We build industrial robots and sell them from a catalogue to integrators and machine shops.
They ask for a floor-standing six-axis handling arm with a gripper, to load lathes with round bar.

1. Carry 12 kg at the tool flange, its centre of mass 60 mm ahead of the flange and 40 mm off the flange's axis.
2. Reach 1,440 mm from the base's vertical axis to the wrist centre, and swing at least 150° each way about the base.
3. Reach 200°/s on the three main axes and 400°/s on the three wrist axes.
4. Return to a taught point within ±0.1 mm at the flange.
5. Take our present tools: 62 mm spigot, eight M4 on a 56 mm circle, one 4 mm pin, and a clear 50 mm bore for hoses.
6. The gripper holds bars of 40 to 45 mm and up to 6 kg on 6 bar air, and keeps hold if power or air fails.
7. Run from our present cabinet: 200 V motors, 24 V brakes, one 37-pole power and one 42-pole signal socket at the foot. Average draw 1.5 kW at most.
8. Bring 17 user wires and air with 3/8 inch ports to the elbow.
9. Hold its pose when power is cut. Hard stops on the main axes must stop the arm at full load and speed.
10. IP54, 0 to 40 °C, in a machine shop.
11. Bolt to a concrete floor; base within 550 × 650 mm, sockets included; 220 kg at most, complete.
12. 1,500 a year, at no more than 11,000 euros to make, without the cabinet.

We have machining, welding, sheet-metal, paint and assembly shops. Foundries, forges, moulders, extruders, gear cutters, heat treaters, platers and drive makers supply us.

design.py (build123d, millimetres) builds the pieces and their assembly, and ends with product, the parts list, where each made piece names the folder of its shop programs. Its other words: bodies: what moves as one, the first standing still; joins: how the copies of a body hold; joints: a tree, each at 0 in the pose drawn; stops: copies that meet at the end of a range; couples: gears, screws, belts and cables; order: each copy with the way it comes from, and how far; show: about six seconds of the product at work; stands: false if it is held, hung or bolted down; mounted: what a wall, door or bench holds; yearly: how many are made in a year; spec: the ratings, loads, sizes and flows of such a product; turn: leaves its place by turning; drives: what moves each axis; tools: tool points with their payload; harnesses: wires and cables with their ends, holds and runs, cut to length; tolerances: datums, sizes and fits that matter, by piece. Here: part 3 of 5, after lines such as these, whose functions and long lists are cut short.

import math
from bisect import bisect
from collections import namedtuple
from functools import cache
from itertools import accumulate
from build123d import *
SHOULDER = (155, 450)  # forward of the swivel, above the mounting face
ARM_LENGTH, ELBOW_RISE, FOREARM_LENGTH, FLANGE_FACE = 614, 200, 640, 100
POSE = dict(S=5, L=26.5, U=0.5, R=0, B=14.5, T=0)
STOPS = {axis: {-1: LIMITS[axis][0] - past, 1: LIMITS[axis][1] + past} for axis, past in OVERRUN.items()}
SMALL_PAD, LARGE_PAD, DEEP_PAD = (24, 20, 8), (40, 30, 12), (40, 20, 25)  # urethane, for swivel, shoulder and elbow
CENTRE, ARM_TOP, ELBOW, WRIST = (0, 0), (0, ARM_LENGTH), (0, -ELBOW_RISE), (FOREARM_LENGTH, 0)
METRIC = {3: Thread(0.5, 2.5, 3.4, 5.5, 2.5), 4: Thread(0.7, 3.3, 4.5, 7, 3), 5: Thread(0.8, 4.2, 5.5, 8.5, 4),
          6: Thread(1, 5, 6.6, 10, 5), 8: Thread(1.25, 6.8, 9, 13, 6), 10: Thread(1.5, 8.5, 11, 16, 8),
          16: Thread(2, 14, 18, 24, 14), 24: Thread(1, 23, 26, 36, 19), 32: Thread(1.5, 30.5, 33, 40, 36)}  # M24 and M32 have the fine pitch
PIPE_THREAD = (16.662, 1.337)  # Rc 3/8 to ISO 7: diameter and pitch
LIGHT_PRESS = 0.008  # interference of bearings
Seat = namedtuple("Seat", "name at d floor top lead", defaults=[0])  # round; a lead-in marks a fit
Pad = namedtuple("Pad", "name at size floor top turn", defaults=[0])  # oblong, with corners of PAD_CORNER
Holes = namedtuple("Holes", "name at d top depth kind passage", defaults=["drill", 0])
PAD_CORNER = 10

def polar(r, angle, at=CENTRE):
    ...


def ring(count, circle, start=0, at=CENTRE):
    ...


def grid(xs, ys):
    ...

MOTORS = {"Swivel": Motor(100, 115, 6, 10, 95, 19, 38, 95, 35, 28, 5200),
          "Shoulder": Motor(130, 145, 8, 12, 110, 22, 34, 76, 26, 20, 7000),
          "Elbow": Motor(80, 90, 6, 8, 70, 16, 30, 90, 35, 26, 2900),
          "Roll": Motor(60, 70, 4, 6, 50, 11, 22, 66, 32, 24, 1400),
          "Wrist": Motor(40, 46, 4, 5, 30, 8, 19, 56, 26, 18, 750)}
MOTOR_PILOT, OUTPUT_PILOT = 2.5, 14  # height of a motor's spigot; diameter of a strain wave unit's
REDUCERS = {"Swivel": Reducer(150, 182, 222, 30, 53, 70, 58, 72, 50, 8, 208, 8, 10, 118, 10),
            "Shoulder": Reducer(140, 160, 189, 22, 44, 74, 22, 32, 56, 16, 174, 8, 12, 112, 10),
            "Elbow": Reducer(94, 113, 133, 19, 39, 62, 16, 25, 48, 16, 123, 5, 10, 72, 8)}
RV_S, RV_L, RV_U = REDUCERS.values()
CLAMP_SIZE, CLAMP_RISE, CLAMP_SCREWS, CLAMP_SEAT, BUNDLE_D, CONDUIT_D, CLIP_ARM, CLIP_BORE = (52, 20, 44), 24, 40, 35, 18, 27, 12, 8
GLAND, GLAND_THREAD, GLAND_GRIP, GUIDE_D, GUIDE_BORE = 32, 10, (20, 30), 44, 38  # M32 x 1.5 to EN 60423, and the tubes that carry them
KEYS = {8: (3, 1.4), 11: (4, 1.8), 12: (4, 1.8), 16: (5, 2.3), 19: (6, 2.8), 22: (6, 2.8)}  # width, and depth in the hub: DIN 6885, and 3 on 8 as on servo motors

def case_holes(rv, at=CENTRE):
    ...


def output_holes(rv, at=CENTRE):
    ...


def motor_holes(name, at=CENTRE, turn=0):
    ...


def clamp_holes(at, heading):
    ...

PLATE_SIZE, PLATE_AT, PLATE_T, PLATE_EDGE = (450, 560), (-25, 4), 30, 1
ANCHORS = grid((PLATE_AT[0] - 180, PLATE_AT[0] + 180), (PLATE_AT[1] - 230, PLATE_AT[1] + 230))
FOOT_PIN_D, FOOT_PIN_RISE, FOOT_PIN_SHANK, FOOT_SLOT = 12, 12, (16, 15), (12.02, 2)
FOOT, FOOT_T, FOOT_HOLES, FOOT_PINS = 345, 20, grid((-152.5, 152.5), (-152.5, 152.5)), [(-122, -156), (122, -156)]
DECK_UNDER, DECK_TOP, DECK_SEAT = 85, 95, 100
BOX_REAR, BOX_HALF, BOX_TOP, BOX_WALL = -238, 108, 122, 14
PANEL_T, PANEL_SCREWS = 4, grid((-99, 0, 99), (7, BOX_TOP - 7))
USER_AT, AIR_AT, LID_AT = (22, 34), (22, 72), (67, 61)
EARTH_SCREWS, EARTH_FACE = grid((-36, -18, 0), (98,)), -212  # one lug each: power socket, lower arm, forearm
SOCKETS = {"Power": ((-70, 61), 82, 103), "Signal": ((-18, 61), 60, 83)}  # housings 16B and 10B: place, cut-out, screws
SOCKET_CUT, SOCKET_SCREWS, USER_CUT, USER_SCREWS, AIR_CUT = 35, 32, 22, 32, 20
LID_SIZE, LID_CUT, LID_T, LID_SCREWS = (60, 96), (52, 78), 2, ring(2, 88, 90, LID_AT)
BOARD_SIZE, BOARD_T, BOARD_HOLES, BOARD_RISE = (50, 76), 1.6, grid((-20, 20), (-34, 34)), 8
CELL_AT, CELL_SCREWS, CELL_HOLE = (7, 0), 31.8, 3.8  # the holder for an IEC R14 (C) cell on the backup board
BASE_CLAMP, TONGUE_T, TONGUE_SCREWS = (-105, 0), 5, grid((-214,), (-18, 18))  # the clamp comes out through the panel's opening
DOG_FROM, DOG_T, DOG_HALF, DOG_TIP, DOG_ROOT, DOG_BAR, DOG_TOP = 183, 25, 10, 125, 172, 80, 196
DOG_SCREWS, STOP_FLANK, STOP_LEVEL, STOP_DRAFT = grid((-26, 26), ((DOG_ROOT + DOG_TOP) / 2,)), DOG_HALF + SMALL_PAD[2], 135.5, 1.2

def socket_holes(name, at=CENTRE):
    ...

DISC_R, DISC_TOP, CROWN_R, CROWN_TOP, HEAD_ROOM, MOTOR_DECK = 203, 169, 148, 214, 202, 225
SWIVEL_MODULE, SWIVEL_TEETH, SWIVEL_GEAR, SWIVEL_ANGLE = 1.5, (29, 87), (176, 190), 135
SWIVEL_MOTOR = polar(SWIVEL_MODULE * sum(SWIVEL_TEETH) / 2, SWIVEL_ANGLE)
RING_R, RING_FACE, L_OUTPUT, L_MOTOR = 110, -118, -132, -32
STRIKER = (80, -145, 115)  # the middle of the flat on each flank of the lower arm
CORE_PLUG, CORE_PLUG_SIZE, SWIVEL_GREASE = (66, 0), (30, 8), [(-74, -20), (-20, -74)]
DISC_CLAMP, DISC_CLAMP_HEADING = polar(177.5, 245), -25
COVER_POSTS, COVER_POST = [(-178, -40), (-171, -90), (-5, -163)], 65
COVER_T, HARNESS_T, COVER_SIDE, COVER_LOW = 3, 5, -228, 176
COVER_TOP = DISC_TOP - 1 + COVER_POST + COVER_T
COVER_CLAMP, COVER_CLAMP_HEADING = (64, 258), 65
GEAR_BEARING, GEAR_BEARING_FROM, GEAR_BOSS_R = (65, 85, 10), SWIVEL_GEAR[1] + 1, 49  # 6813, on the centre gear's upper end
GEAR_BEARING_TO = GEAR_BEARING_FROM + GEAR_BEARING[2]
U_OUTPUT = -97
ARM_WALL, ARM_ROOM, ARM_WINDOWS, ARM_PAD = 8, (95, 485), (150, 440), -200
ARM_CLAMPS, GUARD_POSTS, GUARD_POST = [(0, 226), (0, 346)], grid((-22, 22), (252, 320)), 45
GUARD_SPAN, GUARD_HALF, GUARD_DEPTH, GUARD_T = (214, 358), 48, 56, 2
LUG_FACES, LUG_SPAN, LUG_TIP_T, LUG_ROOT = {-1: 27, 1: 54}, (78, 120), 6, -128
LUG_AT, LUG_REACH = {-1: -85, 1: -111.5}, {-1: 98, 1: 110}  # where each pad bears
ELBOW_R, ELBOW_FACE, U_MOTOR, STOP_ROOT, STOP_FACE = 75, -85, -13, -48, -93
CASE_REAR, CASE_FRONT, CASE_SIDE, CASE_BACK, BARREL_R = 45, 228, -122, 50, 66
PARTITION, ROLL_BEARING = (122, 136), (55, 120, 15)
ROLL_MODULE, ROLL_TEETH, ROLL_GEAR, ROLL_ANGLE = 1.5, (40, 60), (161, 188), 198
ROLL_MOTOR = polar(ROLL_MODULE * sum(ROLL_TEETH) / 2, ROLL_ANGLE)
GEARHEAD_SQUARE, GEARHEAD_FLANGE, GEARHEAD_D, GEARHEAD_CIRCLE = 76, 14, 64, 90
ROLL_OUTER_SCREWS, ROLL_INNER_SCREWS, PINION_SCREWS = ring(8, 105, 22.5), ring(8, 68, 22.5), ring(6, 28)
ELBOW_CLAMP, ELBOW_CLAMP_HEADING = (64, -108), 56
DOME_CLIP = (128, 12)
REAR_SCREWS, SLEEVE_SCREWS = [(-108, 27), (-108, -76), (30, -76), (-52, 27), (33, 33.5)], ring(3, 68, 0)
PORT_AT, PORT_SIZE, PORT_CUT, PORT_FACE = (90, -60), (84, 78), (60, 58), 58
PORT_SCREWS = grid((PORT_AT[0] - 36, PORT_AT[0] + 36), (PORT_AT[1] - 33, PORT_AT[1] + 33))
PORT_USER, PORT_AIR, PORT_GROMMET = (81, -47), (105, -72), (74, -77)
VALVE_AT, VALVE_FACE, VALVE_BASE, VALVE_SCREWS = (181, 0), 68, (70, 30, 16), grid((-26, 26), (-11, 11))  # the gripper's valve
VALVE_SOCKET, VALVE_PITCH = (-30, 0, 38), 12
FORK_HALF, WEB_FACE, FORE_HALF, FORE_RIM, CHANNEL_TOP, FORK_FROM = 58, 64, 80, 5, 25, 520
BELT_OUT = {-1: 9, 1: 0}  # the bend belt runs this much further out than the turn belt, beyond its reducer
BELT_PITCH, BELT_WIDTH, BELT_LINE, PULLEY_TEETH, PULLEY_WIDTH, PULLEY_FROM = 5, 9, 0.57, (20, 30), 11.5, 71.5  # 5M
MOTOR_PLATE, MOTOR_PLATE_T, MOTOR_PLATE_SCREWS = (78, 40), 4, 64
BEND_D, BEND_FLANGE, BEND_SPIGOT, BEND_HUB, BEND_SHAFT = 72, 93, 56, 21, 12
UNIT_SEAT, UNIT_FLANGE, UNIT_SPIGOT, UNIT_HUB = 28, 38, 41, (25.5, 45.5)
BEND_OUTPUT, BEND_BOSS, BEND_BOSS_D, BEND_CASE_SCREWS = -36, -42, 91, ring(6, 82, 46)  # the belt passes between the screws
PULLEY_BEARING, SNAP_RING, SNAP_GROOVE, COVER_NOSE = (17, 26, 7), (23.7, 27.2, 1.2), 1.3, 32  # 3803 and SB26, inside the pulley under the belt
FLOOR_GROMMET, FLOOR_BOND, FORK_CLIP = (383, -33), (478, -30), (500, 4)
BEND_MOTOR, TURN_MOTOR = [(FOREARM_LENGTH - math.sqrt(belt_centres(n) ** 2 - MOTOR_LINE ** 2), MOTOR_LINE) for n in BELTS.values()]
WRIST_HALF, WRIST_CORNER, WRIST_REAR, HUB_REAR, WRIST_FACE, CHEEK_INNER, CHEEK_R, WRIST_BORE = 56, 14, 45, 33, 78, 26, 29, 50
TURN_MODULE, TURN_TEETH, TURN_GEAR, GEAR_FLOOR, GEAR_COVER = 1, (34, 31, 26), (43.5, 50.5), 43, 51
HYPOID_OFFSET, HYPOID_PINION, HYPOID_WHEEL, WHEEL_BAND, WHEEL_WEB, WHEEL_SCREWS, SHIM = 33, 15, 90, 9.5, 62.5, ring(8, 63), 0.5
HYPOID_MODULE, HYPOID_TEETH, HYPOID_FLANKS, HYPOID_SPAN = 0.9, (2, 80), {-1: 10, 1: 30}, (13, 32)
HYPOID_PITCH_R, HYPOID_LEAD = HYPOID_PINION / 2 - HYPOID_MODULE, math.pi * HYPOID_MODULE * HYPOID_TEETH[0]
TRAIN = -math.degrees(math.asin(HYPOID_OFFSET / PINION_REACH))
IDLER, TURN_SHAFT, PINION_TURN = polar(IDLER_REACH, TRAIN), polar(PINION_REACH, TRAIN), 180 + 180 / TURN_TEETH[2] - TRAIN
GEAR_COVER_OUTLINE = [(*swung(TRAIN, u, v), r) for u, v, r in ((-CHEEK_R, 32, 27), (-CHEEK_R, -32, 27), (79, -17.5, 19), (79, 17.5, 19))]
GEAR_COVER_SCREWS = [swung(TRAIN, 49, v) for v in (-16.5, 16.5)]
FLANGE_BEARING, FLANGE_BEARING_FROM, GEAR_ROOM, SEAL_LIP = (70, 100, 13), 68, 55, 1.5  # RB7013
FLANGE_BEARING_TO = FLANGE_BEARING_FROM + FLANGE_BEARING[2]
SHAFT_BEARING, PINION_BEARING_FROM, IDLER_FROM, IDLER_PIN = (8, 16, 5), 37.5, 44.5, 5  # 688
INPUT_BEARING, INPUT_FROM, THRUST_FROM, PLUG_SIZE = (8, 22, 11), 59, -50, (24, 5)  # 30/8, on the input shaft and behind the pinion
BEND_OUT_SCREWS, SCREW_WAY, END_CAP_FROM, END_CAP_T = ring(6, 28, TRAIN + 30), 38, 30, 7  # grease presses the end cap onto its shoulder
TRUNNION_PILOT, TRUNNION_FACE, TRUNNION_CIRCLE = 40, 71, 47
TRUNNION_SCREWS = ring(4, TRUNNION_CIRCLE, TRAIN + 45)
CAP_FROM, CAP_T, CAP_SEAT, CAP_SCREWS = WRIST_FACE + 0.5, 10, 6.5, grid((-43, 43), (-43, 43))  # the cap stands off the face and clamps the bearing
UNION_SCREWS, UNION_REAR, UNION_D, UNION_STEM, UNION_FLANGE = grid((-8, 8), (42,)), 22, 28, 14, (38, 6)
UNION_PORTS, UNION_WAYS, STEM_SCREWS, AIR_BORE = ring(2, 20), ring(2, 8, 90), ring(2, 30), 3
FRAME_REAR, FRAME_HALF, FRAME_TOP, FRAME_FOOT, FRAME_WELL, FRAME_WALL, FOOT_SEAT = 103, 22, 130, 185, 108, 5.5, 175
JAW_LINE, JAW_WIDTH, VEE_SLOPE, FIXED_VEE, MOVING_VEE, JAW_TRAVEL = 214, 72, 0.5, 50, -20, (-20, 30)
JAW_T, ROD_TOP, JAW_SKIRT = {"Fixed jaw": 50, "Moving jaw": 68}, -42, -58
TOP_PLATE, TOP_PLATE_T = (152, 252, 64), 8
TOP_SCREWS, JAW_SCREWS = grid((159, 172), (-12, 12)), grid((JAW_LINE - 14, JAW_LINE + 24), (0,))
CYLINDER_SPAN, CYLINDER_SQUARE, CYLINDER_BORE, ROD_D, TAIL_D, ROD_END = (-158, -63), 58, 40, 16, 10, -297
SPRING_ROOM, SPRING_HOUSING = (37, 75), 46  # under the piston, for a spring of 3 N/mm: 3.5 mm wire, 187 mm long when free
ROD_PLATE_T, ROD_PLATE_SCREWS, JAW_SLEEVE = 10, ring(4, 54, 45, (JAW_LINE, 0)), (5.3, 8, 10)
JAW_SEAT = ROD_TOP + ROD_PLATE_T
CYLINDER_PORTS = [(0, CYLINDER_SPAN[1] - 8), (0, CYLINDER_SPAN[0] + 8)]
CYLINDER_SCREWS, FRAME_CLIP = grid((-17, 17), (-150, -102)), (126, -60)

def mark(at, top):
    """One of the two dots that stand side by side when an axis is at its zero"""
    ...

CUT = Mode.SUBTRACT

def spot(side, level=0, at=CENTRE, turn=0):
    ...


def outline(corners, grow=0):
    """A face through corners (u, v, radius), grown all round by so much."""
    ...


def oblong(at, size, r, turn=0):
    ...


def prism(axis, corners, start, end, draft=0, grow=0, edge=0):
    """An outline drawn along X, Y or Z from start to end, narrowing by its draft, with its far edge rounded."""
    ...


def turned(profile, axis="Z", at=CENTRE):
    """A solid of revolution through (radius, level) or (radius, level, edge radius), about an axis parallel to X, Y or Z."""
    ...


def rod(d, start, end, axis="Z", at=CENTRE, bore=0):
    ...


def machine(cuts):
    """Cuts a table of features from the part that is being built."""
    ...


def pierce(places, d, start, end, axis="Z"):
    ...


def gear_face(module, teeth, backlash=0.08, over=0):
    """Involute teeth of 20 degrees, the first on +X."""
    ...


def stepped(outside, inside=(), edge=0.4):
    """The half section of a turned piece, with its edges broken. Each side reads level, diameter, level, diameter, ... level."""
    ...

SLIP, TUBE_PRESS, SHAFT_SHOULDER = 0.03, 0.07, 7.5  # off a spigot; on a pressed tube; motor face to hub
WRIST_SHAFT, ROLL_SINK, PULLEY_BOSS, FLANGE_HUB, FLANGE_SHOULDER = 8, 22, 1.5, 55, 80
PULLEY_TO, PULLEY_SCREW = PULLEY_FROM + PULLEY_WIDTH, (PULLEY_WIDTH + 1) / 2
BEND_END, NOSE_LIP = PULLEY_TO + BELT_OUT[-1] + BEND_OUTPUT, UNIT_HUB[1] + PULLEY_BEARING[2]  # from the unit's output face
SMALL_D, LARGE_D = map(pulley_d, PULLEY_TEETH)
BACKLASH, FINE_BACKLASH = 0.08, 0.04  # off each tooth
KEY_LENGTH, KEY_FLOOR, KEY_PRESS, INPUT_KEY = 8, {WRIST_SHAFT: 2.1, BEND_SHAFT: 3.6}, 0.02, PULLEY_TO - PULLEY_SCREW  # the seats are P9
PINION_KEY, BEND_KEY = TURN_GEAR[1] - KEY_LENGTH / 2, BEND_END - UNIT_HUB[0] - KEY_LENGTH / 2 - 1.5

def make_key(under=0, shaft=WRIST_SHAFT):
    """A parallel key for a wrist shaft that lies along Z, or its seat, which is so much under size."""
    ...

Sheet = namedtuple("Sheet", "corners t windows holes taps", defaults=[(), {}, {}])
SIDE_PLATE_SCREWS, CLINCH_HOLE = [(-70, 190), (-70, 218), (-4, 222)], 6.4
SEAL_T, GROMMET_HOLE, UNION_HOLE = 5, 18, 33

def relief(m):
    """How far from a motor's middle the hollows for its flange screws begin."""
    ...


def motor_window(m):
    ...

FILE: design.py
SHEETS = {
    "Mounting plate": Sheet(oblong(PLATE_AT, PLATE_SIZE, 6), PLATE_T),
    "Connector panel": Sheet(oblong((0, BOX_TOP / 2), (2 * BOX_HALF - 2, BOX_TOP - 2), 4), PANEL_T,
                             [*(oblong(at, (SOCKET_CUT, cut), 2) for at, cut, _ in SOCKETS.values()), oblong(LID_AT, LID_CUT, 2)],
                             {4.5: PANEL_SCREWS, USER_CUT: [USER_AT], AIR_CUT + 0.5: [AIR_AT]},
                             {4: LID_SCREWS + [place for name, (at, _, _) in SOCKETS.items() for place in socket_holes(name, at)],
                              3: ring(2, USER_SCREWS, 90, USER_AT)}),
    "Clamp tongue": Sheet(oblong((-158, 0), (136, 56), 8), TONGUE_T, (), {5.5: TONGUE_SCREWS}, {5: clamp_holes(BASE_CLAMP, 0)}),
    "Battery lid": Sheet(oblong(LID_AT, (LID_SIZE[0], LID_SIZE[1] + 2), 4), LID_T, (),
                         {4.5: LID_SCREWS, 4.2: [(LID_AT[0] + u, LID_AT[1] + v) for u, v in BOARD_HOLES]}),
    "Harness plate": Sheet([(-86, COVER_LOW, 4), (100, COVER_LOW, 6), (122, 200, 8), (112, 256, 12), (52, 294, 14), (0, COVER_TOP, 20),
                            (-86, COVER_TOP, 4)], HARNESS_T, (), {5.5: SIDE_PLATE_SCREWS}, {5: clamp_holes(COVER_CLAMP, COVER_CLAMP_HEADING)}),
    "Rear plate": Sheet([(-118, -83, 8), (44, -83, 8), (54, 51, 46), (-26, 51, 30), (-46, 34, 10), (-118, 34, 6)],
                        PANEL_T, [oblong(ROLL_MOTOR, (MOTORS["Roll"].square + 2,) * 2, 3)],
                        {4.5: REAR_SCREWS, 56: [CENTRE]}, {4: SLEEVE_SCREWS}),
    "Port plate": Sheet(oblong(PORT_AT, PORT_SIZE, 6), PANEL_T, (),
                        {4.5: PORT_SCREWS, USER_CUT: [PORT_USER], AIR_CUT + 0.5: [PORT_AIR], GROMMET_HOLE: [PORT_GROMMET]},
                        {3: ring(2, USER_SCREWS, 0, PORT_USER)}),
    "Union bracket": Sheet([(-21, -21, 20), (21, -21, 20), (21, 8, 20), (14, 49, 6), (-14, 49, 6), (-21, 8, 20)], PANEL_T, (),
                           {4.5: UNION_SCREWS, UNION_HOLE: [CENTRE]}),
    "Rod plate": Sheet(oblong((JAW_LINE, 0), (CYLINDER_SQUARE - 1,) * 2, PAD_CORNER), ROD_PLATE_T),
    "Stop dog": Sheet([(way * u, v, r) for way in (1, -1) for u, v, r in ((DOG_HALF, DOG_TIP, 2), (DOG_HALF, DOG_ROOT, 6), (DOG_BAR / 2, DOG_ROOT, 2),
                                                                         (DOG_BAR / 2, DOG_TOP, PAD_CORNER))[::way]], DOG_T),
    "Gear cover": Sheet(GEAR_COVER_OUTLINE, WRIST_HALF - GEAR_COVER, (), {TRUNNION_PILOT + 0.6: [CENTRE]}),
    "Bearing cap": Sheet(oblong(CENTRE, (2 * WRIST_HALF,) * 2, WRIST_CORNER), CAP_T, (), {FLANGE_SHOULDER + 2: [CENTRE]}),
    "Motor collar": Sheet(oblong(CENTRE, (74, 74), 8), SEAL_T, [motor_window(MOTORS["Roll"])]),
    "Mouth seal": Sheet(oblong((0, CLAMP_SIZE[2] / 2), CLAMP_SIZE[::2], 2), SEAL_T, (), {CONDUIT_D: [(0, CLAMP_RISE)]}),
    "Motor plate": Sheet(oblong(CENTRE, MOTOR_PLATE, 9), MOTOR_PLATE_T, [oblong(at, (7.5, 4.5), 2.2) for at in ring(2, MOTOR_PLATE_SCREWS)],
                         {MOTORS["Wrist"].pilot + 0.3: [CENTRE]}, {4: motor_holes("Wrist")[::2]})}
PLATE_CUTS = {"+Z": [Holes("anchors", ANCHORS, 14, PLATE_T, PLATE_T + 1), Holes("foot bolts", FOOT_HOLES, 16, PLATE_T, PLATE_T + 4, "tap"),
                     Holes("locating pins", FOOT_PINS, FOOT_PIN_SHANK[0], PLATE_T, FOOT_PIN_SHANK[1], "bottom")]}
SHEET_CUTS = {
    "Stop dog": {"+Z": [Holes("screws", DOG_SCREWS, 11, DOG_T, DOG_T + 0.5), Holes("counterbores", DOG_SCREWS, 17, DOG_T, 10, "sink")]},
    "Gear cover": {"-Z": [Holes("screws", TRUNNION_SCREWS + GEAR_COVER_SCREWS, 3.4, 0, 5.5), Holes("counterbores", GEAR_COVER_SCREWS, 6, 0, 3, "sink")]},
    "Rod plate": {"+Z": [Holes("rod screw", [(JAW_LINE, 0)], 8.4, ROD_PLATE_T, ROD_PLATE_T + 0.5),
                         Holes("jaw screws", ROD_PLATE_SCREWS, 5, ROD_PLATE_T, ROD_PLATE_T + 1.5, "tap")]},
    "Bearing cap": {"-Z": [Seat("bearing register", CENTRE, FLANGE_BEARING[1], FLANGE_BEARING_TO - CAP_FROM, 0, 0.4),
                           Seat("front seal seat", CENTRE, FLANGE_SHOULDER + 10, CAP_T - SEAL_LIP, FLANGE_BEARING_TO - CAP_FROM, 0.4),
                           Seat("flange way", CENTRE, FLANGE_SHOULDER + 4, CAP_T + 0.5, CAP_T - SEAL_LIP),
                           Holes("screws", CAP_SCREWS, 5.5, 0, CAP_T + 0.5)],
                    "+Z": [Holes("counterbores", CAP_SCREWS, 10, CAP_T, CAP_T - CAP_SEAT, "sink"), mark((0, 49), CAP_T)]},
    "Jaw plate": {"+Z": [Holes("screws", TOP_SCREWS + JAW_SCREWS, 5.5, TOP_PLATE_T, TOP_PLATE_T + 0.5),
                         Holes("counterbores", TOP_SCREWS + JAW_SCREWS, 10, TOP_PLATE_T, 4, "sink")]}}


def blank(name):
    sheet = SHEETS[name]
    with BuildSketch() as flat:
        add(outline(sheet.corners))
        for window in sheet.windows:
            add(outline(window), mode=CUT)
        for d, places in sheet.holes.items():
            with Locations(places):
                Circle(d / 2, mode=CUT)
    return flat.sketch


def flat_piece(name):
    with BuildPart() as piece:
        extrude(blank(name), SHEETS[name].t, dir=(0, 0, 1))
        for size, places in SHEETS[name].taps.items():
            pierce(places, size, 0, SHEETS[name].t)
    return piece.part


def milled_plate(name):
    with BuildPart() as piece:
        add(flat_piece(name))
        machine(SHEET_CUTS[name])
    return piece.part


def make_mounting_plate():
    with BuildPart() as plate:
        add(flat_piece("Mounting plate"))
        chamfer(plate.edges().group_by(Axis.Z)[-1], PLATE_EDGE)
        machine(PLATE_CUTS)
    return plate.part


def make_connector_panel():
    return flat_piece("Connector panel")


def make_clamp_tongue():
    return flat_piece("Clamp tongue")


def make_battery_lid():
    return flat_piece("Battery lid")


def make_harness_plate():
    return flat_piece("Harness plate")


def make_rear_plate():
    return flat_piece("Rear plate")


def make_port_plate():
    return flat_piece("Port plate")


def make_union_bracket():
    return flat_piece("Union bracket")


def make_motor_plate():
    return flat_piece("Motor plate")


SHEETS["Jaw plate"] = Sheet(oblong((sum(TOP_PLATE[:2]) / 2, 0), (TOP_PLATE[1] - TOP_PLATE[0], TOP_PLATE[2]), 3), TOP_PLATE_T)


def make_jaw_plate():
    return milled_plate("Jaw plate")


def make_rod_plate():
    return milled_plate("Rod plate")


def make_stop_dog():
    return milled_plate("Stop dog")


def make_gear_cover():
    return milled_plate("Gear cover")


def make_bearing_cap():
    return milled_plate("Bearing cap")


def make_motor_collar():
    return flat_piece("Motor collar")


def make_mouth_seal():
    return flat_piece("Mouth seal")


# A folded piece: its flat top (anticlockwise, underside at z = 0), the edges that are folded down, thickness, and depth overall.
Folded = namedtuple("Folded", "top folds t depth holes")
COVER_EDGE, GUARD_FLAT = COVER_SIDE + 3 * COVER_T, GUARD_HALF - 2 * GUARD_T
FOLDED = {"Head cover": Folded([(-189, -25), (-189, -115), (-188, -117), (-87, COVER_EDGE + 1), (-85, COVER_EDGE), (10, COVER_EDGE), (10, -150),
                                (-117, -150), (-160, -107), (-160, -25)], (0, 2, 4), COVER_T, COVER_TOP - COVER_LOW, COVER_POSTS),
          "Arm guard": Folded([(-GUARD_FLAT, GUARD_SPAN[1]), (-GUARD_FLAT, GUARD_SPAN[0]), (GUARD_FLAT, GUARD_SPAN[0]),
                               (GUARD_FLAT, GUARD_SPAN[1])], (0, 2), GUARD_T, GUARD_DEPTH, GUARD_POSTS)}


def folded_piece(name):
    top, folds, t, depth, holes = FOLDED[name]
    with BuildPart() as piece:
        with BuildSketch():
            Polygon(*top, align=None)
            with Locations(holes):
                Circle(METRIC[5].clear / 2, mode=CUT)
        extrude(amount=t)
        for k in folds:
            along = Vector(top[k]) - Vector(top[k + 1])
            with BuildSketch(Plane(Vector(top[k + 1]), Vector(0, 0, 1).cross(along), along)):
                with Locations((0, -t)):
                    Circle(2 * t)
                    Circle(t, mode=CUT)
                    Rectangle(3 * t, 3 * t, align=Align.MIN, mode=Mode.INTERSECT)
                with Locations((t, -t)):
                    Rectangle(t, depth - 2 * t, align=(Align.MIN, Align.MAX))
            extrude(amount=along.length)
    return piece.part


def make_head_cover():
    with BuildPart() as cover:
        add(folded_piece("Head cover"))
        pierce([(x, z - COVER_TOP + COVER_T) for x, z in SIDE_PLATE_SCREWS], CLINCH_HOLE, COVER_SIDE, COVER_EDGE, "Y")
    return cover.part


def make_arm_guard():
    return folded_piece("Arm guard")


def make_backup_board():
    with BuildPart() as board:
        with BuildSketch():
            Rectangle(*BOARD_SIZE)
            with Locations(BOARD_HOLES):
                Circle(1.6, mode=CUT)
            with Locations(ring(2, CELL_SCREWS, 90, CELL_AT)):
                Circle(CELL_HOLE / 2, mode=CUT)
        extrude(amount=BOARD_T)
    return board.part


# ================================================================ jaws
JAW_REAR, JAW_FRONT, GUIDE_FACE = JAW_LINE - JAW_WIDTH / 2, JAW_LINE + JAW_WIDTH / 2, JAW_LINE + CYLINDER_SQUARE / 2 + 0.3


def vee(root, way, rear, front):
    """The tips and the root of a vee that opens that way along Z."""
    return [(JAW_LINE + x, root + way * VEE_SLOPE * abs(x), r) for x, r in ((-rear, 1), (0, 8), (front, 1))]


JAW_OUTLINES = {
    "Fixed jaw": [*vee(FIXED_VEE, -1, 28, 42), (JAW_FRONT, FRAME_TOP, 1), (JAW_REAR + 4, FRAME_TOP, 1), (JAW_REAR + 12, 92, 20)],
    "Moving jaw": [*vee(MOVING_VEE, 1, 36, 36), (JAW_FRONT + 12, -104, 2), (GUIDE_FACE, -104, 2), (GUIDE_FACE, JAW_SKIRT, 7.5), (JAW_REAR, JAW_SKIRT, 2)]}
JAW_CUTS = {"Fixed jaw": {"+Z": [Holes("screws", JAW_SCREWS, 5, FRAME_TOP, 15, "tap")]},
            "Moving jaw": {"+Z": [Holes("counterbores", ROD_PLATE_SCREWS, 11, JAW_SEAT + JAW_SLEEVE[2] + 20, 20, "sink"),
                                  Holes("sleeves", ROD_PLATE_SCREWS, JAW_SLEEVE[1] + 0.2, JAW_SEAT + JAW_SLEEVE[2], JAW_SLEEVE[2] + 1)],
                           "-Z": [Pad("room for the cylinder", (JAW_LINE, 10), (CYLINDER_SQUARE + 0.6, CYLINDER_SQUARE + 20.6), JAW_SEAT, JAW_SKIRT - 8),
                                  Holes("room for the rod screw", [(JAW_LINE, 0)], 15, JAW_SEAT, 8.5, "sink")]}}  # open toward the ports


def jaw(name):
    with BuildPart() as piece:
        with BuildSketch(Plane.XZ):
            add(outline(JAW_OUTLINES[name]))
        extrude(amount=JAW_T[name] / 2, both=True)
        machine(JAW_CUTS[name])
    return piece.part


def make_fixed_jaw():
    return jaw("Fixed jaw")


def make_moving_jaw():
    return jaw("Moving jaw")


# ================================================================ bought parts
# Rollers, reducer teeth, windings and springs inside them are left out
FROM_AXIS = (Align.MIN, Align.CENTER, Align.MIN)


def hexagon(flats, start, end):
    corners = [(*p, start) for p in ring(6, flats / math.cos(math.radians(30)))]
    return Solid.extrude(Face(Wire.make_polygon(corners)), (0, 0, end - start))


def revolved(profile, holes=()):
    """A plain round part; holes are (places, diameter, from, to)."""
    with BuildPart() as part:
        add(turned(profile))
        for hole in holes:
            pierce(*hole)
    return part.part


@cache
def plain_ring(bore, outside, width):
    return revolved([(bore / 2, 0), (outside / 2, 0), (outside / 2, width), (bore / 2, width)])


@cache
def make_screw(standard, size, length):
    thread = METRIC[size]
    with BuildPart() as screw:
        add(turned([(0, -length), (0.38 * size, -length), (size / 2, 0.12 * size - length), (size / 2, 0), (0, 0)]))
        if standard == "ISO4762":
            add(turned([(0, 0), (thread.head / 2, 0), (thread.head / 2, 0.9 * size), (0.45 * thread.head, size), (0, size)]))
            add(hexagon(thread.key, 0.45 * size, size), mode=CUT)
        elif standard == "ISO7380":
            add(turned([(0, 0), (0.95 * size, 0), (0.95 * size, 0.1 * size), (0.7 * size, 0.4 * size), (0.4 * size, 0.55 * size), (0, 0.55 * size)]))
            add(hexagon(0.625 * size, 0.2 * size, size), mode=CUT)
        else:
            add(hexagon(size / 2, -0.45 * size, 0), mode=CUT)
    return screw.part


@cache
def make_nut(size, flats, height):
    with BuildPart() as nut:
        add(hexagon(flats, 0, height))
        pierce([CENTRE], size, 0, height)
    return nut.part


@cache
def make_clinch_nut():
    return revolved([(2.5, -0.9), (CLINCH_HOLE / 2, -0.9), (CLINCH_HOLE / 2, 0), (4.35, 0), (4.35, 2), (2.5, 2)])


@cache
def make_locating_pin():
    """The shank is pressed into the plate, and the foot covers its shoulder"""
    r, low, head, top = FOOT_PIN_SHANK[0] / 2 + 0.012, -FOOT_PIN_SHANK[1], FOOT_PIN_D / 2 - 0.01, FOOT_PIN_RISE
    return revolved([(0, low), (r - 1, low), (r, low + 1), (r, -0.2), (head, -0.2), (head, top - 4), (head - 1, top), (0, top)])


def make_core_plug():
    r, depth = (CORE_PLUG_SIZE[0] + 0.1) / 2, CORE_PLUG_SIZE[1]
    return revolved([(r - 1.2, 0), (r, 0), (r, depth, 1.5), (0, depth), (0, depth - 1.2), (r - 1.2, depth - 1.2)])


@cache
def make_post(length):
    with BuildPart() as post:
        add([hexagon(8, 0, length), rod(5, -8, 0)])
        pierce([CENTRE], 5, length - 12, length)
    return post.part


@cache
def bearing_rings(bore, outside, width):
    race = bore + 0.32 * (outside - bore)
    return plain_ring(bore, race, width), plain_ring(race + 0.1, outside, width)


@cache
def grooved_rings(bore, outside, width):
    """A ball bearing's rings, with a rib in a groove for the balls that hold them together."""
    race, near, far = bore / 2 + 0.16 * (outside - bore), width / 3, 2 * width / 3

    def ring_to(r, play):
        return revolved([(r, 0), (race + play, 0), (race + play, near - play), (race + play + 1.5, near - play), (race + play + 1.5, far + play),
                         (race + play, far + play), (race + play, width), (r, width)])
    return ring_to(bore / 2, 0), ring_to(outside / 2, 0.05)

def crossed_roller_rings(bore, outside, width, inner_holes=(), outer_holes=()):
    r, mid = (bore + outside) / 4, width / 2
    return (revolved([(bore / 2, 0), (r - 1, 0), (r - 1, mid - 3), (r + 2, mid), (r - 1, mid + 3), (r - 1, width), (bore / 2, width)], inner_holes),
            revolved([(r - 0.95, 0), (outside / 2, 0), (outside / 2, width), (r - 0.95, width), (r - 0.95, mid + 3), (r + 2.05, mid),
                      (r - 0.95, mid - 3)], outer_holes))


def make_lip_seal(bore, outside, width):
    a, b = bore / 2, outside / 2
    return revolved([(a, 0), (b, 0), (b, width), (b - 1.2, width), (b - 1.2, 1.5), (a + 1.2, 1.5), (a + 1.2, width - 1), (a, width - 1)])


def make_end_cap():
    r = TRUNNION_PILOT / 2 + 0.1
    return revolved([(0, 0), (r, 0), (r, END_CAP_T), (r - 1.6, END_CAP_T), (r - 1.6, 1.6), (0, 1.6)])


def make_snap_ring():
    with BuildPart() as snap_ring:
        add(plain_ring(*SNAP_RING))
        Box(SNAP_RING[1], 7, SNAP_RING[2], align=FROM_AXIS, mode=CUT)
    return snap_ring.part


def make_o_ring(bore, cord):
    with BuildPart() as o_ring:
        Torus((bore + cord) / 2, cord / 2)
    return o_ring.part


def shaft_end(d, start, end):
    """A motor shaft with its key."""
    width, depth = KEYS[d]
    with BuildPart() as shaft:
        add(rod(d, start, end))
        with Locations((0, 0, start)):
            Box(d / 2 + depth - 0.3, width, end - start, align=FROM_AXIS)
    return shaft.part


def motor_frame(m):
    """A motor's square section, hollowed at the corners for the flange screws."""
    with BuildSketch() as frame:
        Rectangle(m.square, m.square)
        with Locations([polar((relief(m) + m.square / 2) * math.sqrt(2), 45 + 90 * k) for k in range(4)]):
            RectangleRounded(m.square, m.square, METRIC[m.screw].head / 2, mode=CUT)
    return frame.sketch


def motor_sockets(name):
    """The mouths of a motor's power and encoder sockets, which face +Y."""
    m = MOTORS[name]
    return [(way * max(m.square / 6, 6.5), m.square / 2 + 3, -m.stator * (0.55 if name == "Roll" else 0.82)) for way in (-1, 1)]


@cache
def motor_parts(name):
    """Stator, brake, encoder and rotor of a servo motor: its face at z = 0, its shaft toward +Z."""
    m = MOTORS[name]
    gap, journal, brake_end = 0.56 * m.square, m.shaft + 4, -m.stator - m.brake
    tail, disc = brake_end - m.encoder, -m.stator - m.brake / 3
    with BuildPart() as stator:
        add(prism("Z", oblong(CENTRE, (m.square,) * 2, m.square / 9), -m.flange, 0))
        extrude(motor_frame(m), -m.stator)
        add(rod(m.pilot - SLIP, 0, MOTOR_PILOT))
        with Locations((0, m.square / 2, motor_sockets(name)[0][2])):
            Box(0.6 * m.square, 6, 12 + m.square / 10)
        if m.square >= 80:  # sealed round sockets, M17 and M12
            for (x, y, z), d in zip(motor_sockets(name), (17, 12)):
                pierce([(x, z)], d, y - 2.5, y, "Y")
        else:
            with Locations(motor_sockets(name)):
                Box(4 + m.square / 12, 5, 7 + m.square / 11, mode=CUT)
        pierce(motor_holes(name), METRIC[m.screw].clear, -m.flange, 0)
        pierce([CENTRE], gap + 1, 6 - m.stator, -m.flange - 4)
        pierce([CENTRE], journal + 0.1, -m.stator, MOTOR_PILOT)
    with BuildPart() as brake:
        extrude(Pos(0, 0, -m.stator) * motor_frame(m), -m.brake)
        pierce([CENTRE], 0.6 * m.square + 1, disc - 2.2, disc + 2.2)
        pierce([CENTRE], journal + 1, brake_end, -m.stator)
    r = 0.44 * m.square
    encoder = revolved([(0, tail), (r, tail, m.square / 12), (r, brake_end), (r - 3, brake_end), (r - 3, tail + 5), (0, tail + 5)])
    with BuildPart() as rotor:
        add(rod(journal, brake_end - 6, SHAFT_SHOULDER))
        add([rod(gap, 6.2 - m.stator, -m.flange - 4.2), rod(0.6 * m.square, disc - 2, disc + 2), rod(1.3 * r, brake_end - 8, brake_end - 6)])
        add(shaft_end(m.shaft, SHAFT_SHOULDER, m.reach))
        if m.shaft >= 16:
            pierce([CENTRE], 6, m.reach - 16, m.reach)
    return dict(stator=stator.part, brake=brake.part, encoder=encoder, rotor=rotor.part)


@cache
def reducer_parts(name):
    """Case and carrier of a cycloidal reducer: the output face at z = 0, the input side toward +Z."""
    rv = REDUCERS[name]
    r, p, groove = (rv.carrier - SLIP) / 2, (rv.pilot - SLIP) / 2, rv.seat + 6
    race, nose = r + 3, rv.front - 8
    case = revolved([(r + 0.1, nose), (p, nose), (p, rv.front), (rv.flange / 2, rv.front), (rv.flange / 2, rv.seat), (p, rv.seat),
                     (p, groove - 1.35), (p - 1.6, groove - 1.35), (p - 1.6, groove + 1.35), (p, groove + 1.35), (p, rv.length - 1),
                     (p - 1, rv.length), (r + 0.1, rv.length), (r + 0.1, rv.length - 7.95), (race + 0.05, rv.length - 7.95),
                     (race + 0.05, rv.front - 0.05), (r + 0.1, rv.front - 0.05)], [(case_holes(rv), METRIC[rv.case_m].clear, rv.front, rv.seat)])
    carrier = revolved([(rv.bore / 2, 0), (r - 1, 0), (r, 1), (r, rv.front), (race, rv.front), (race, rv.length - 8), (r, rv.length - 8),
                        (r, rv.length - 1), (rv.hub / 2 + 0.1, rv.length - 1), (rv.hub / 2 + 0.1, rv.hub_from - 1), (rv.bore / 2, rv.hub_from - 1)],
                       [(output_holes(rv), rv.out_m, 0, 24)])
    return dict(case=case, carrier=carrier)


def make_centre_gear():
    """The hollow reducer's input gear: its foot runs in the carrier's own bearing, its upper journal in one that is seated in the head."""
    with BuildPart() as gear:
        extrude(Pos(0, 0, SWIVEL_GEAR[0]) * gear_face(SWIVEL_MODULE, SWIVEL_TEETH[1]), SWIVEL_GEAR[1] - SWIVEL_GEAR[0], dir=(0, 0, 1))
        add(rod(RV_S.hub + 0.1, DECK_SEAT + RV_S.hub_from - 0.95, SWIVEL_GEAR[0]))
        add([rod(GEAR_BEARING[0] + 5, SWIVEL_GEAR[1], GEAR_BEARING_FROM), rod(GEAR_BEARING[0] + LIGHT_PRESS, GEAR_BEARING_FROM, GEAR_BEARING_TO)])
        pierce([CENTRE], RV_S.bore, DECK_SEAT, HEAD_ROOM)
    return gear.part


INPUT_STEM = 40


def make_input_gear(name):
    """A cycloidal reducer's input gear, in its motor's frame."""
    m, rv = MOTORS[name], REDUCERS[name]
    with BuildPart() as gear:
        add([rod(rv.hub, SHAFT_SHOULDER, m.reach + 5), rod(rv.bore - 1, m.reach + 5, m.reach + INPUT_STEM)])
        add(shaft_end(m.shaft, SHAFT_SHOULDER, m.reach), mode=CUT)
        pierce([CENTRE], METRIC[6].clear, m.reach, m.reach + INPUT_STEM)
    return gear.part


def on_motor_shaft(name, outside):
    m = MOTORS[name]
    with BuildPart() as hub:
        add([rod(m.shaft + 6, SHAFT_SHOULDER, m.reach - 8), rod(outside, m.reach - 8, m.reach + 1)])
        add(shaft_end(m.shaft, 0, m.reach + 1), mode=CUT)
    return hub.part


GEARHEAD_FROM = PARTITION[0] - GEARHEAD_FLANGE
GEARHEAD_LENGTH = ROLL_GEAR[0] - GEARHEAD_FROM


@cache
def roll_gearhead_parts():
    """Strain-wave gearhead: the motor's face at z = 0."""
    with BuildPart() as case:
        add([prism("Z", oblong(CENTRE, (GEARHEAD_SQUARE,) * 2, 10), 0, GEARHEAD_FLANGE), rod(GEARHEAD_D - SLIP, GEARHEAD_FLANGE, 48)])
        for d, start, end in ((MOTORS["Roll"].pilot, 0, 3), (44, 3, 34), (46.1, 34, 48), (54.1, 37, 45)):
            pierce([CENTRE], d, start, end)
        pierce(ring(4, GEARHEAD_CIRCLE, 45), 5.5, 0, GEARHEAD_FLANGE)
        pierce(motor_holes("Roll"), 4, 0, 9)
    output = revolved([(21, 14), (21.8, 14), (21.8, 34.1), (23, 34.1), (23, 37.05), (27, 37.05), (27, 44.95), (23, 44.95), (23, GEARHEAD_LENGTH),
                       (6.99, GEARHEAD_LENGTH), (6.99, GEARHEAD_LENGTH + 5), (0, GEARHEAD_LENGTH + 5), (0, 32), (21, 32)],
                      [(PINION_SCREWS, 4, GEARHEAD_LENGTH - 10, GEARHEAD_LENGTH)])
    return dict(case=case.part, output=output, generator=on_motor_shaft("Roll", 41.8))


@cache
def bend_reducer_parts():
    """Strain-wave unit with a cup of full length: the output face at z = 0, the wave generator's hub toward +Z."""
    r, spigot, (start, end) = (BEND_D - SLIP) / 2, (BEND_SPIGOT - SLIP) / 2, UNIT_HUB
    case = revolved([(23.05, 3), (r, 3), (r, UNIT_SEAT), (BEND_FLANGE / 2, UNIT_SEAT), (BEND_FLANGE / 2, UNIT_FLANGE), (spigot, UNIT_FLANGE),
                     (spigot, UNIT_SPIGOT), (26, UNIT_SPIGOT), (26, 12), (23.05, 12), (23.05, 11), (29.05, 11), (29.05, 5), (23.05, 5)],
                    [(BEND_CASE_SCREWS, 5.5, UNIT_SEAT, UNIT_FLANGE)])
    output = revolved([(0, -4), (6.99, -4), (6.99, 0), (23, 0), (23, 5.05), (29, 5.05), (29, 10.95), (23, 10.95), (23, 12.5), (25.8, 12.5),
                       (25.8, UNIT_SPIGOT - 1), (25, UNIT_SPIGOT - 1), (25, 14), (0, 14)], [(BEND_OUT_SCREWS, 5, 0, 9)])
    with BuildPart() as generator:
        add([rod(49.8, UNIT_SPIGOT - 10, UNIT_SPIGOT - 1.5), turned(stepped((start, BEND_HUB, end), edge=0.8))])
        pierce([CENTRE], BEND_SHAFT, start, end)
        Box(BEND_SHAFT / 2 + KEYS[BEND_SHAFT][1], KEYS[BEND_SHAFT][0], end, align=FROM_AXIS, mode=CUT)
    return dict(case=case, output=output, generator=generator.part)


def pinion_flank(way, r):
    """Where a flank of the hypoid pinion lies along its axis at that radius, from the middle of the tooth."""
    return way * (math.pi * HYPOID_MODULE / 4 + (HYPOID_PITCH_R - r) * math.tan(math.radians(HYPOID_FLANKS[way])))


def wheel_flank(way, r, rise):
    """A point of the wheel's flank at that radius, so far from the pinion's axis: what the pinion leaves as the two roll."""
    def angle(aside):
        along = math.sqrt(r ** 2 - (HYPOID_OFFSET - aside) ** 2)
        flank = pinion_flank(way, math.hypot(aside, rise)) + way * FINE_BACKLASH / 2 - HYPOID_LEAD * math.atan2(aside, rise) / math.tau
        return math.atan2(aside - HYPOID_OFFSET, along) - (along - flank) / (HYPOID_MODULE * HYPOID_TEETH[1] / 2)
    reached = way * max(way * angle(k / 10) for k in range(-25, 26))
    return Vector(*polar(r, math.degrees(reached) + 360 / HYPOID_TEETH[1] * (way < 0)), TURN_SHAFT[0] + rise)


def make_hypoid_pinion():
    """Its shaft lies parallel to the bend axis."""
    shoulder, (start, end), pitch = THRUST_FROM + INPUT_BEARING[2], HYPOID_SPAN, HYPOID_LEAD / HYPOID_TEETH[0]
    radii = (HYPOID_PITCH_R - 1.25 * HYPOID_MODULE, HYPOID_PINION / 2 + 0.2)
    gap = Face(Wire.make_polygon([(r, 0, pinion_flank(way, r) + pitch * (way < 0)) for way in (1, -1) for r in radii[::way]]))
    groove = Solid.sweep(gap, Edge.make_helix(HYPOID_LEAD, HYPOID_LEAD, HYPOID_PITCH_R), is_frenet=True).rotate(Axis.Z, -PINION_TURN)
    with BuildPart() as pinion:
        add(turned(stepped((THRUST_FROM + 0.3, WRIST_SHAFT, shoulder, 10, start, HYPOID_PINION, end, 10, PINION_BEARING_FROM, WRIST_SHAFT,
                            TURN_GEAR[1]), edge=0.3)))
        for k in range(math.floor((start - HYPOID_LEAD) / pitch), math.ceil(end / pitch)):
            add(Pos(0, 0, k * pitch) * groove, mode=CUT, clean=False)
        add([rod(4, THRUST_FROM, THRUST_FROM + 9), Pos(0, 0, PINION_KEY) * make_key(KEY_PRESS)], mode=CUT, clean=False)
    return pinion.part


def make_hypoid_wheel():
    """Its axis is the flange's; the spiral teeth stand on its rear face."""
    bore, rim, back = (FLANGE_HUB + SLIP) / 2, HYPOID_WHEEL / 2, FLANGE_BEARING_FROM - SHIM
    rises = [HYPOID_PITCH_R + depth * HYPOID_MODULE for depth in (1.25, 0, -1)]
    root, radii, sections = TURN_SHAFT[0] + rises[0], [rim - 0.3 - (WHEEL_BAND - 0.8) * k / 6 for k in range(7)], []
    for rise in rises:
        near, far = ([wheel_flank(way, r, rise) for r in radii] for way in (1, -1))
        sections.append(Wire([Edge.make_spline(near), Edge.make_line(near[-1], far[-1]), Edge.make_spline(far[::-1]), Edge.make_line(far[0], near[0])]))
    with BuildPart() as wheel:
        add(turned([(bore, WHEEL_WEB), (rim - WHEEL_BAND, WHEEL_WEB), (rim - WHEEL_BAND, root), (rim, root), (rim, back), (bore, back)]))
        pierce(WHEEL_SCREWS, 3.4, WHEEL_WEB, back)
        with PolarLocations(0, HYPOID_TEETH[1]):
            add(Solid.make_loft(sections), clean=False)
    return wheel.part


def make_belt(motor):
    """The belt's back, lying on the tips of both pulleys; its teeth are left out"""
    line = Vector(WRIST) - Vector(motor)
    heading, open_by = math.degrees(math.atan2(line.Y, line.X)), math.degrees(math.asin((LARGE_D - SMALL_D) / 2 / line.length))
    with BuildPart() as belt:
        with BuildSketch():
            for back, mode in ((1.7, Mode.ADD), (0.01, CUT)):
                with BuildLine():
                    small = ThreePointArc(*[polar(SMALL_D / 2 + back, heading + a, motor) for a in (90 + open_by, 180, 270 - open_by)])
                    large = ThreePointArc(*[polar(LARGE_D / 2 + back, heading + a, WRIST) for a in (270 - open_by, 0, 90 + open_by)])
                    Line(small @ 1, large @ 0)
                    Line(large @ 1, small @ 0)
                make_face(mode=mode)
        extrude(amount=BELT_WIDTH / 2, both=True)
    return belt.part


@cache
def make_buffer(size):
    with BuildPart() as pad:
        add(prism("Z", oblong(CENTRE, size, 3), 0, size[2], edge=1))
    return pad.part


@cache
def make_plug(bore, length, ways=()):
    """A flanged rubber plug or membrane grommet that goes into its bore along +Z; each way is (place, diameter)."""
    r = bore / 2 + 0.4
    return revolved([(0, -1.5), (r + 2, -1.5), (r + 2, 0), (r, 0), (r, length), (r - 2, length), (r - 2, 0.5), (0, 0.5)],
                    [([at], d, -2, 1) for at, d in ways])


def make_gland(ways):
    """Body, cap nut and sealing insert as one solid, its shoulder at z = 0; each way is (place, diameter)"""
    flats, (start, end) = METRIC[GLAND].key, GLAND_GRIP
    with BuildPart() as gland:
        add([turned([(0, -GLAND_THREAD), (GLAND / 2, -GLAND_THREAD), (GLAND / 2, end, 3), (0, end)]), hexagon(flats, 0, 6), hexagon(flats, 12, end - 5)])
        pierce([CENTRE], GLAND - 5, -GLAND_THREAD, start)
        for at, d in ways:
            pierce([at], d, start, end)
    return gland.part


@cache
def make_block_clamp(bore):
    """Both halves of a block clamp as one solid, with the harness along X"""
    with BuildPart() as clamp:
        add(prism("X", oblong((0, CLAMP_SIZE[2] / 2), CLAMP_SIZE[::2], 2), -CLAMP_SIZE[1] / 2, CLAMP_SIZE[1] / 2))
        pierce([(0, CLAMP_RISE)], bore, -20, 20, "X")
        pierce(clamp_holes(CENTRE, 0), 5.5, 0, CLAMP_SEAT)
        pierce(clamp_holes(CENTRE, 0), 9.2, CLAMP_SEAT, CLAMP_SIZE[2])
    return clamp.part


@cache
def make_clip(bore):
    """A P-clip on the plane z = 0, with the cable along X."""
    with BuildPart() as clip:
        add(rod(bore + 3, -5, 5, "X", (0, bore / 2 + 1.5)))
        Box(10, CLIP_ARM + 5, 2, align=(Align.CENTER, Align.MAX, Align.MIN))
        pierce([(0, bore / 2 + 1.5)], bore, -5, 5, "X")
        pierce([(0, -CLIP_ARM)], 4.5, 0, 2)
    return clip.part


def make_grommet(wall, hole=GROMMET_HOLE):
    r = hole / 2
    return revolved([(r - 2.6, -2), (r + 2, -2, 1), (r + 2, 0), (r, 0), (r, wall), (r + 1, wall), (r + 1, wall + 2, 0.8), (r - 2.6, wall + 2)])


SOCKET_DEPTH = 12


@cache
def make_panel_socket(name):
    _, cut, screws = SOCKETS[name]
    with BuildPart() as socket:
        add([prism("Z", oblong(CENTRE, (43, screws + 10), 4), 0, 4), prism("Z", oblong(CENTRE, (43, screws - 10), 4), 4, 28),
             prism("Z", oblong(CENTRE, (SOCKET_CUT, cut), 3), -SOCKET_DEPTH, 0, grow=-0.5)])
        add(prism("Z", oblong(CENTRE, (SOCKET_CUT, cut), 2), 12, 28), mode=CUT)
        add([rod(1.6, 12, 21, at=at) for at in grid((-9, -3, 3, 9), [cut * k / 13 for k in range(-5, 6)])])
        pierce(socket_holes(name), 4.5, 0, 4)
    return socket.part


@cache
def make_user_socket():
    with BuildPart() as socket:
        add([prism("Z", oblong(CENTRE, (40, 27), 8), 0, 3), rod(USER_CUT - 0.5, -SOCKET_DEPTH, 0),
             turned([(0, 3), (11, 3), (11, 9), (12.8, 9), (12.8, 22, 2), (0, 22)])])
        pierce(ring(2, USER_SCREWS), 3.4, 0, 3)
    return socket.part


@cache
def make_air_union():
    """Bulkhead union: Rc 3/8 outside, a push-in mouth for 8 mm hose inside."""
    with BuildPart() as union:
        add([hexagon(22, 0, 14), rod(AIR_CUT, -SOCKET_DEPTH, 0)])
        pierce([CENTRE], PIPE_THREAD[0], 3, 14)
        pierce([CENTRE], 6, -SOCKET_DEPTH, 3)
    return union.part


def make_valve():
    """A valve on its sub-base: both outlets at the rear end, the inlet in the side, the socket on top."""
    (length, width, height), half = VALVE_BASE, VALVE_BASE[0] / 2
    with BuildPart() as valve:
        add([prism("Z", oblong(CENTRE, VALVE_BASE, 2), 0, height), prism("Z", oblong(CENTRE, (length + 14, 13), 2), height, VALVE_SOCKET[2], edge=1.5)])
        pierce(ring(2, VALVE_PITCH, 0, (0, height / 2)), AIR_BORE, -half, 10 - half, "X")
        pierce([(0, height / 2)], 4, width / 2 - 10, width / 2, "Y")
        pierce([VALVE_SOCKET[:2]], 8, VALVE_SOCKET[2] - 2.5, VALVE_SOCKET[2])
        pierce(VALVE_SCREWS, 4.5, 0, height)
    return valve.part


@cache
def rotary_union_parts():
    """The stem's flange, with an O-ring round each way, is screwed to the gripper. It carries the body, which only a grommet keeps from turning."""
    room, collar, groove, end = (UNION_REAR + level for level in (4, 8, 18, 28))
    with BuildPart() as body:
        add(turned(stepped((UNION_REAR, UNION_D, end), edge=1)))
        for d, start, stop in ((UNION_STEM - 2, room, collar), (UNION_STEM + 2.06, collar - 0.03, collar + 3.03), (UNION_STEM + 0.06, collar, end),
                               (UNION_D - 4, groove, groove + AIR_BORE + 1)):
            pierce([CENTRE], d, start, stop)
        pierce(UNION_PORTS[:1], AIR_BORE, UNION_REAR, collar - 0.5)
        pierce([(0, room + 1.8)], AIR_BORE + 0.2, 0, UNION_D / 2 - 2, "X")
        pierce(UNION_PORTS[1:], AIR_BORE, UNION_REAR, groove + 1)
    with BuildPart() as stem:
        add([rod(UNION_STEM + 2, collar, collar + 3), rod(UNION_STEM, collar, FLANGE_FACE), rod(UNION_FLANGE[0], FLANGE_FACE - UNION_FLANGE[1], FLANGE_FACE)])
        for at, start in zip(UNION_WAYS, (collar, groove)):
            pierce([at], AIR_BORE, start, FLANGE_FACE)
        pierce([(0, groove + 2)], AIR_BORE + 0.2, -UNION_STEM, UNION_WAYS[1][1] + 1, "Y")
        pierce(STEM_SCREWS, 4.5, FLANGE_FACE - UNION_FLANGE[1], FLANGE_FACE)
    return dict(body=body.part, stem=stem.part)


PISTON = (-123, -109)
CYLINDER_TAIL = PISTON[0] + JAW_TRAVEL[0] - SPRING_ROOM[1] - 20


@cache
def cylinder_parts():
    """Air and a spring under the piston drive the rod out and close the jaw; air above it draws the rod in."""
    (low, high), half = CYLINDER_SPAN, CYLINDER_SQUARE / 2
    floor, roof = PISTON[0] + JAW_TRAVEL[0], PISTON[1] + JAW_TRAVEL[1] + 1
    with BuildPart() as barrel:
        add([prism("Z", oblong(CENTRE, (CYLINDER_SQUARE,) * 2, PAD_CORNER), low, high), rod(SPRING_HOUSING, CYLINDER_TAIL, low)])
        pierce([CENTRE], CYLINDER_BORE, floor, roof)
        pierce([CENTRE], SPRING_ROOM[0], floor - SPRING_ROOM[1], floor)  # the ledge that is left stops the piston
        pierce([CENTRE], ROD_D + 0.06, roof, high)
        pierce([CENTRE], TAIL_D + 0.06, CYLINDER_TAIL, floor)
        pierce(CYLINDER_SCREWS, 5, -half, 7 - half, "X")
        pierce(CYLINDER_PORTS, AIR_BORE, 13, half, "Y")
        pierce([(0, 15)], AIR_BORE + 0.5, low + 6, high - 6)
    with BuildPart() as piston:
        add([turned([(0, ROD_END), (2, ROD_END), (TAIL_D / 2, ROD_END + 8), (TAIL_D / 2, PISTON[0]), (0, PISTON[0])]),
             rod(CYLINDER_BORE - 0.06, *PISTON), rod(ROD_D, PISTON[1], ROD_TOP)])
        pierce([CENTRE], 8, ROD_TOP - 18, ROD_TOP)
    return dict(barrel=barrel.part, piston=piston.part)


BASE = Pos(0, 0, PLATE_T)
HEAD = BASE * Rot(0, 0, POSE["S"])
LOWER = HEAD * Pos(SHOULDER[0], 0, SHOULDER[1]) * Rot(0, POSE["L"], 0)
UPPER = LOWER * Pos(0, 0, ARM_LENGTH) * Rot(0, -POSE["U"], 0) * Pos(0, 0, ELBOW_RISE)
FORE = UPPER * Rot(POSE["R"], 0, 0)
HAND = FORE * Pos(FOREARM_LENGTH, 0, 0) * Rot(0, POSE["B"], 0)
TOOL = HAND * Rot(POSE["T"], 0, 0)

PANEL_FACE = BOX_REAR - PANEL_T
S_DRIVE = HEAD * spot("-Z", MOTOR_DECK, SWIVEL_MOTOR, 45)
S_PINION = HEAD * spot("+Z", 0, SWIVEL_MOTOR, SWIVEL_ANGLE + 180 + 180 / SWIVEL_TEETH[0])
L_DRIVE, L_REDUCER = HEAD * spot("-Y", L_MOTOR, SHOULDER, 90), HEAD * spot("+Y", L_OUTPUT, SHOULDER)
U_DRIVE, U_REDUCER = UPPER * spot("-Y", U_MOTOR, ELBOW), UPPER * spot("+Y", U_OUTPUT, ELBOW)
R_DRIVE = UPPER * spot("+X", GEARHEAD_FROM, ROLL_MOTOR, 90)
SCISSOR_SET = math.degrees(BACKLASH / (ROLL_MODULE * ROLL_TEETH[0] / 2))  # each half of the roll pinion bears on its own flank
R_PINION, R_SCISSOR = [UPPER * spot("+X", 0, ROLL_MOTOR, 180 + 180 / ROLL_TEETH[0] + way * SCISSOR_SET) for way in (-1, 1)]
B_PLATE, T_PLATE = FORE * spot("-Y", -WEB_FACE - BELT_OUT[-1], BEND_MOTOR), FORE * spot("+Y", WEB_FACE, TURN_MOTOR)
B_DRIVE, T_DRIVE = B_PLATE * Rot(0, 0, 90), T_PLATE * Rot(0, 0, -90)
B_REDUCER = FORE * spot("-Y", BEND_OUTPUT, WRIST)
T_INPUT, T_IDLER = HAND * spot("+Y", turn=13 * 360 / TURN_TEETH[0] - TRAIN), HAND * spot("+Y", 0, IDLER, -TRAIN)
T_SHAFT = HAND * spot("+Y", 0, TURN_SHAFT, PINION_TURN)
MOTOR_PULLEYS = [plate * Pos(0, 0, SHAFT_SHOULDER) for plate in (B_PLATE, T_PLATE)]
B_PULLEY, T_PULLEY = B_REDUCER * spot("-Z", BEND_END), T_INPUT * spot("-Z", PULLEY_TO)
CLAMPS = [BASE * spot("+Z", BOX_WALL + TONGUE_T, BASE_CLAMP), HEAD * spot("+Z", DISC_TOP - 1, DISC_CLAMP, DISC_CLAMP_HEADING),
          HEAD * spot("+Y", COVER_SIDE + COVER_T, COVER_CLAMP, -COVER_CLAMP_HEADING), *[LOWER * spot("-Y", ARM_PAD, at, 90) for at in ARM_CLAMPS],
          UPPER * spot("-Y", CASE_SIDE, ELBOW_CLAMP, ELBOW_CLAMP_HEADING)]
CLIPS = {"Fork": FORE * spot("-Y", FORK_HALF, FORK_CLIP), "Dome": UPPER * spot("-Y", CASE_SIDE, DOME_CLIP),
         "Frame": TOOL * spot("+Y", CYLINDER_SQUARE / 2, FRAME_CLIP, -90)}
BUFFERS = [BASE * Rot(0, 0, angle) * Pos(DOG_FROM + DOG_T / 2, way * STOP_FLANK, STOP_LEVEL) * Rot(way * (90 - STOP_DRAFT), 0, 90)
           for way, angle in STOPS["S"].items()]
U_BUFFERS = [LOWER * Pos(0, 0, ARM_LENGTH) * Rot(0, turn, 0) * Pos(LUG_FACES[way] + off, LUG_AT[way], -LUG_REACH[way]) * Rot(0, -90, 0)
             for way, turn, off in ((-1, 0, 0), (1, STOPS["U"][-1] - POSE["U"], DEEP_PAD[2]))]  # one on the arm, one on the housing
L_BUFFERS = [LOWER * Rot(0, angle - POSE["L"], 0) * Pos(way * (STRIKER[0] + LARGE_PAD[2]), *STRIKER[1:]) * Rot(0, -way * 90, 0)
             for way, angle in STOPS["L"].items()]
PANEL_SOCKETS = {name: BASE * spot("-X", PANEL_FACE, at) for name, (at, _, _) in SOCKETS.items()}
USER_SOCKETS = [BASE * spot("-X", PANEL_FACE, USER_AT, 90), UPPER * spot("+Y", PORT_FACE + PANEL_T, PORT_USER)]
AIR_UNIONS = [BASE * spot("-X", PANEL_FACE, AIR_AT), UPPER * spot("+Y", PORT_FACE + PANEL_T, PORT_AIR, 30)]
EARTHS = [BASE * spot("-X", EARTH_FACE, at) for at in EARTH_SCREWS]
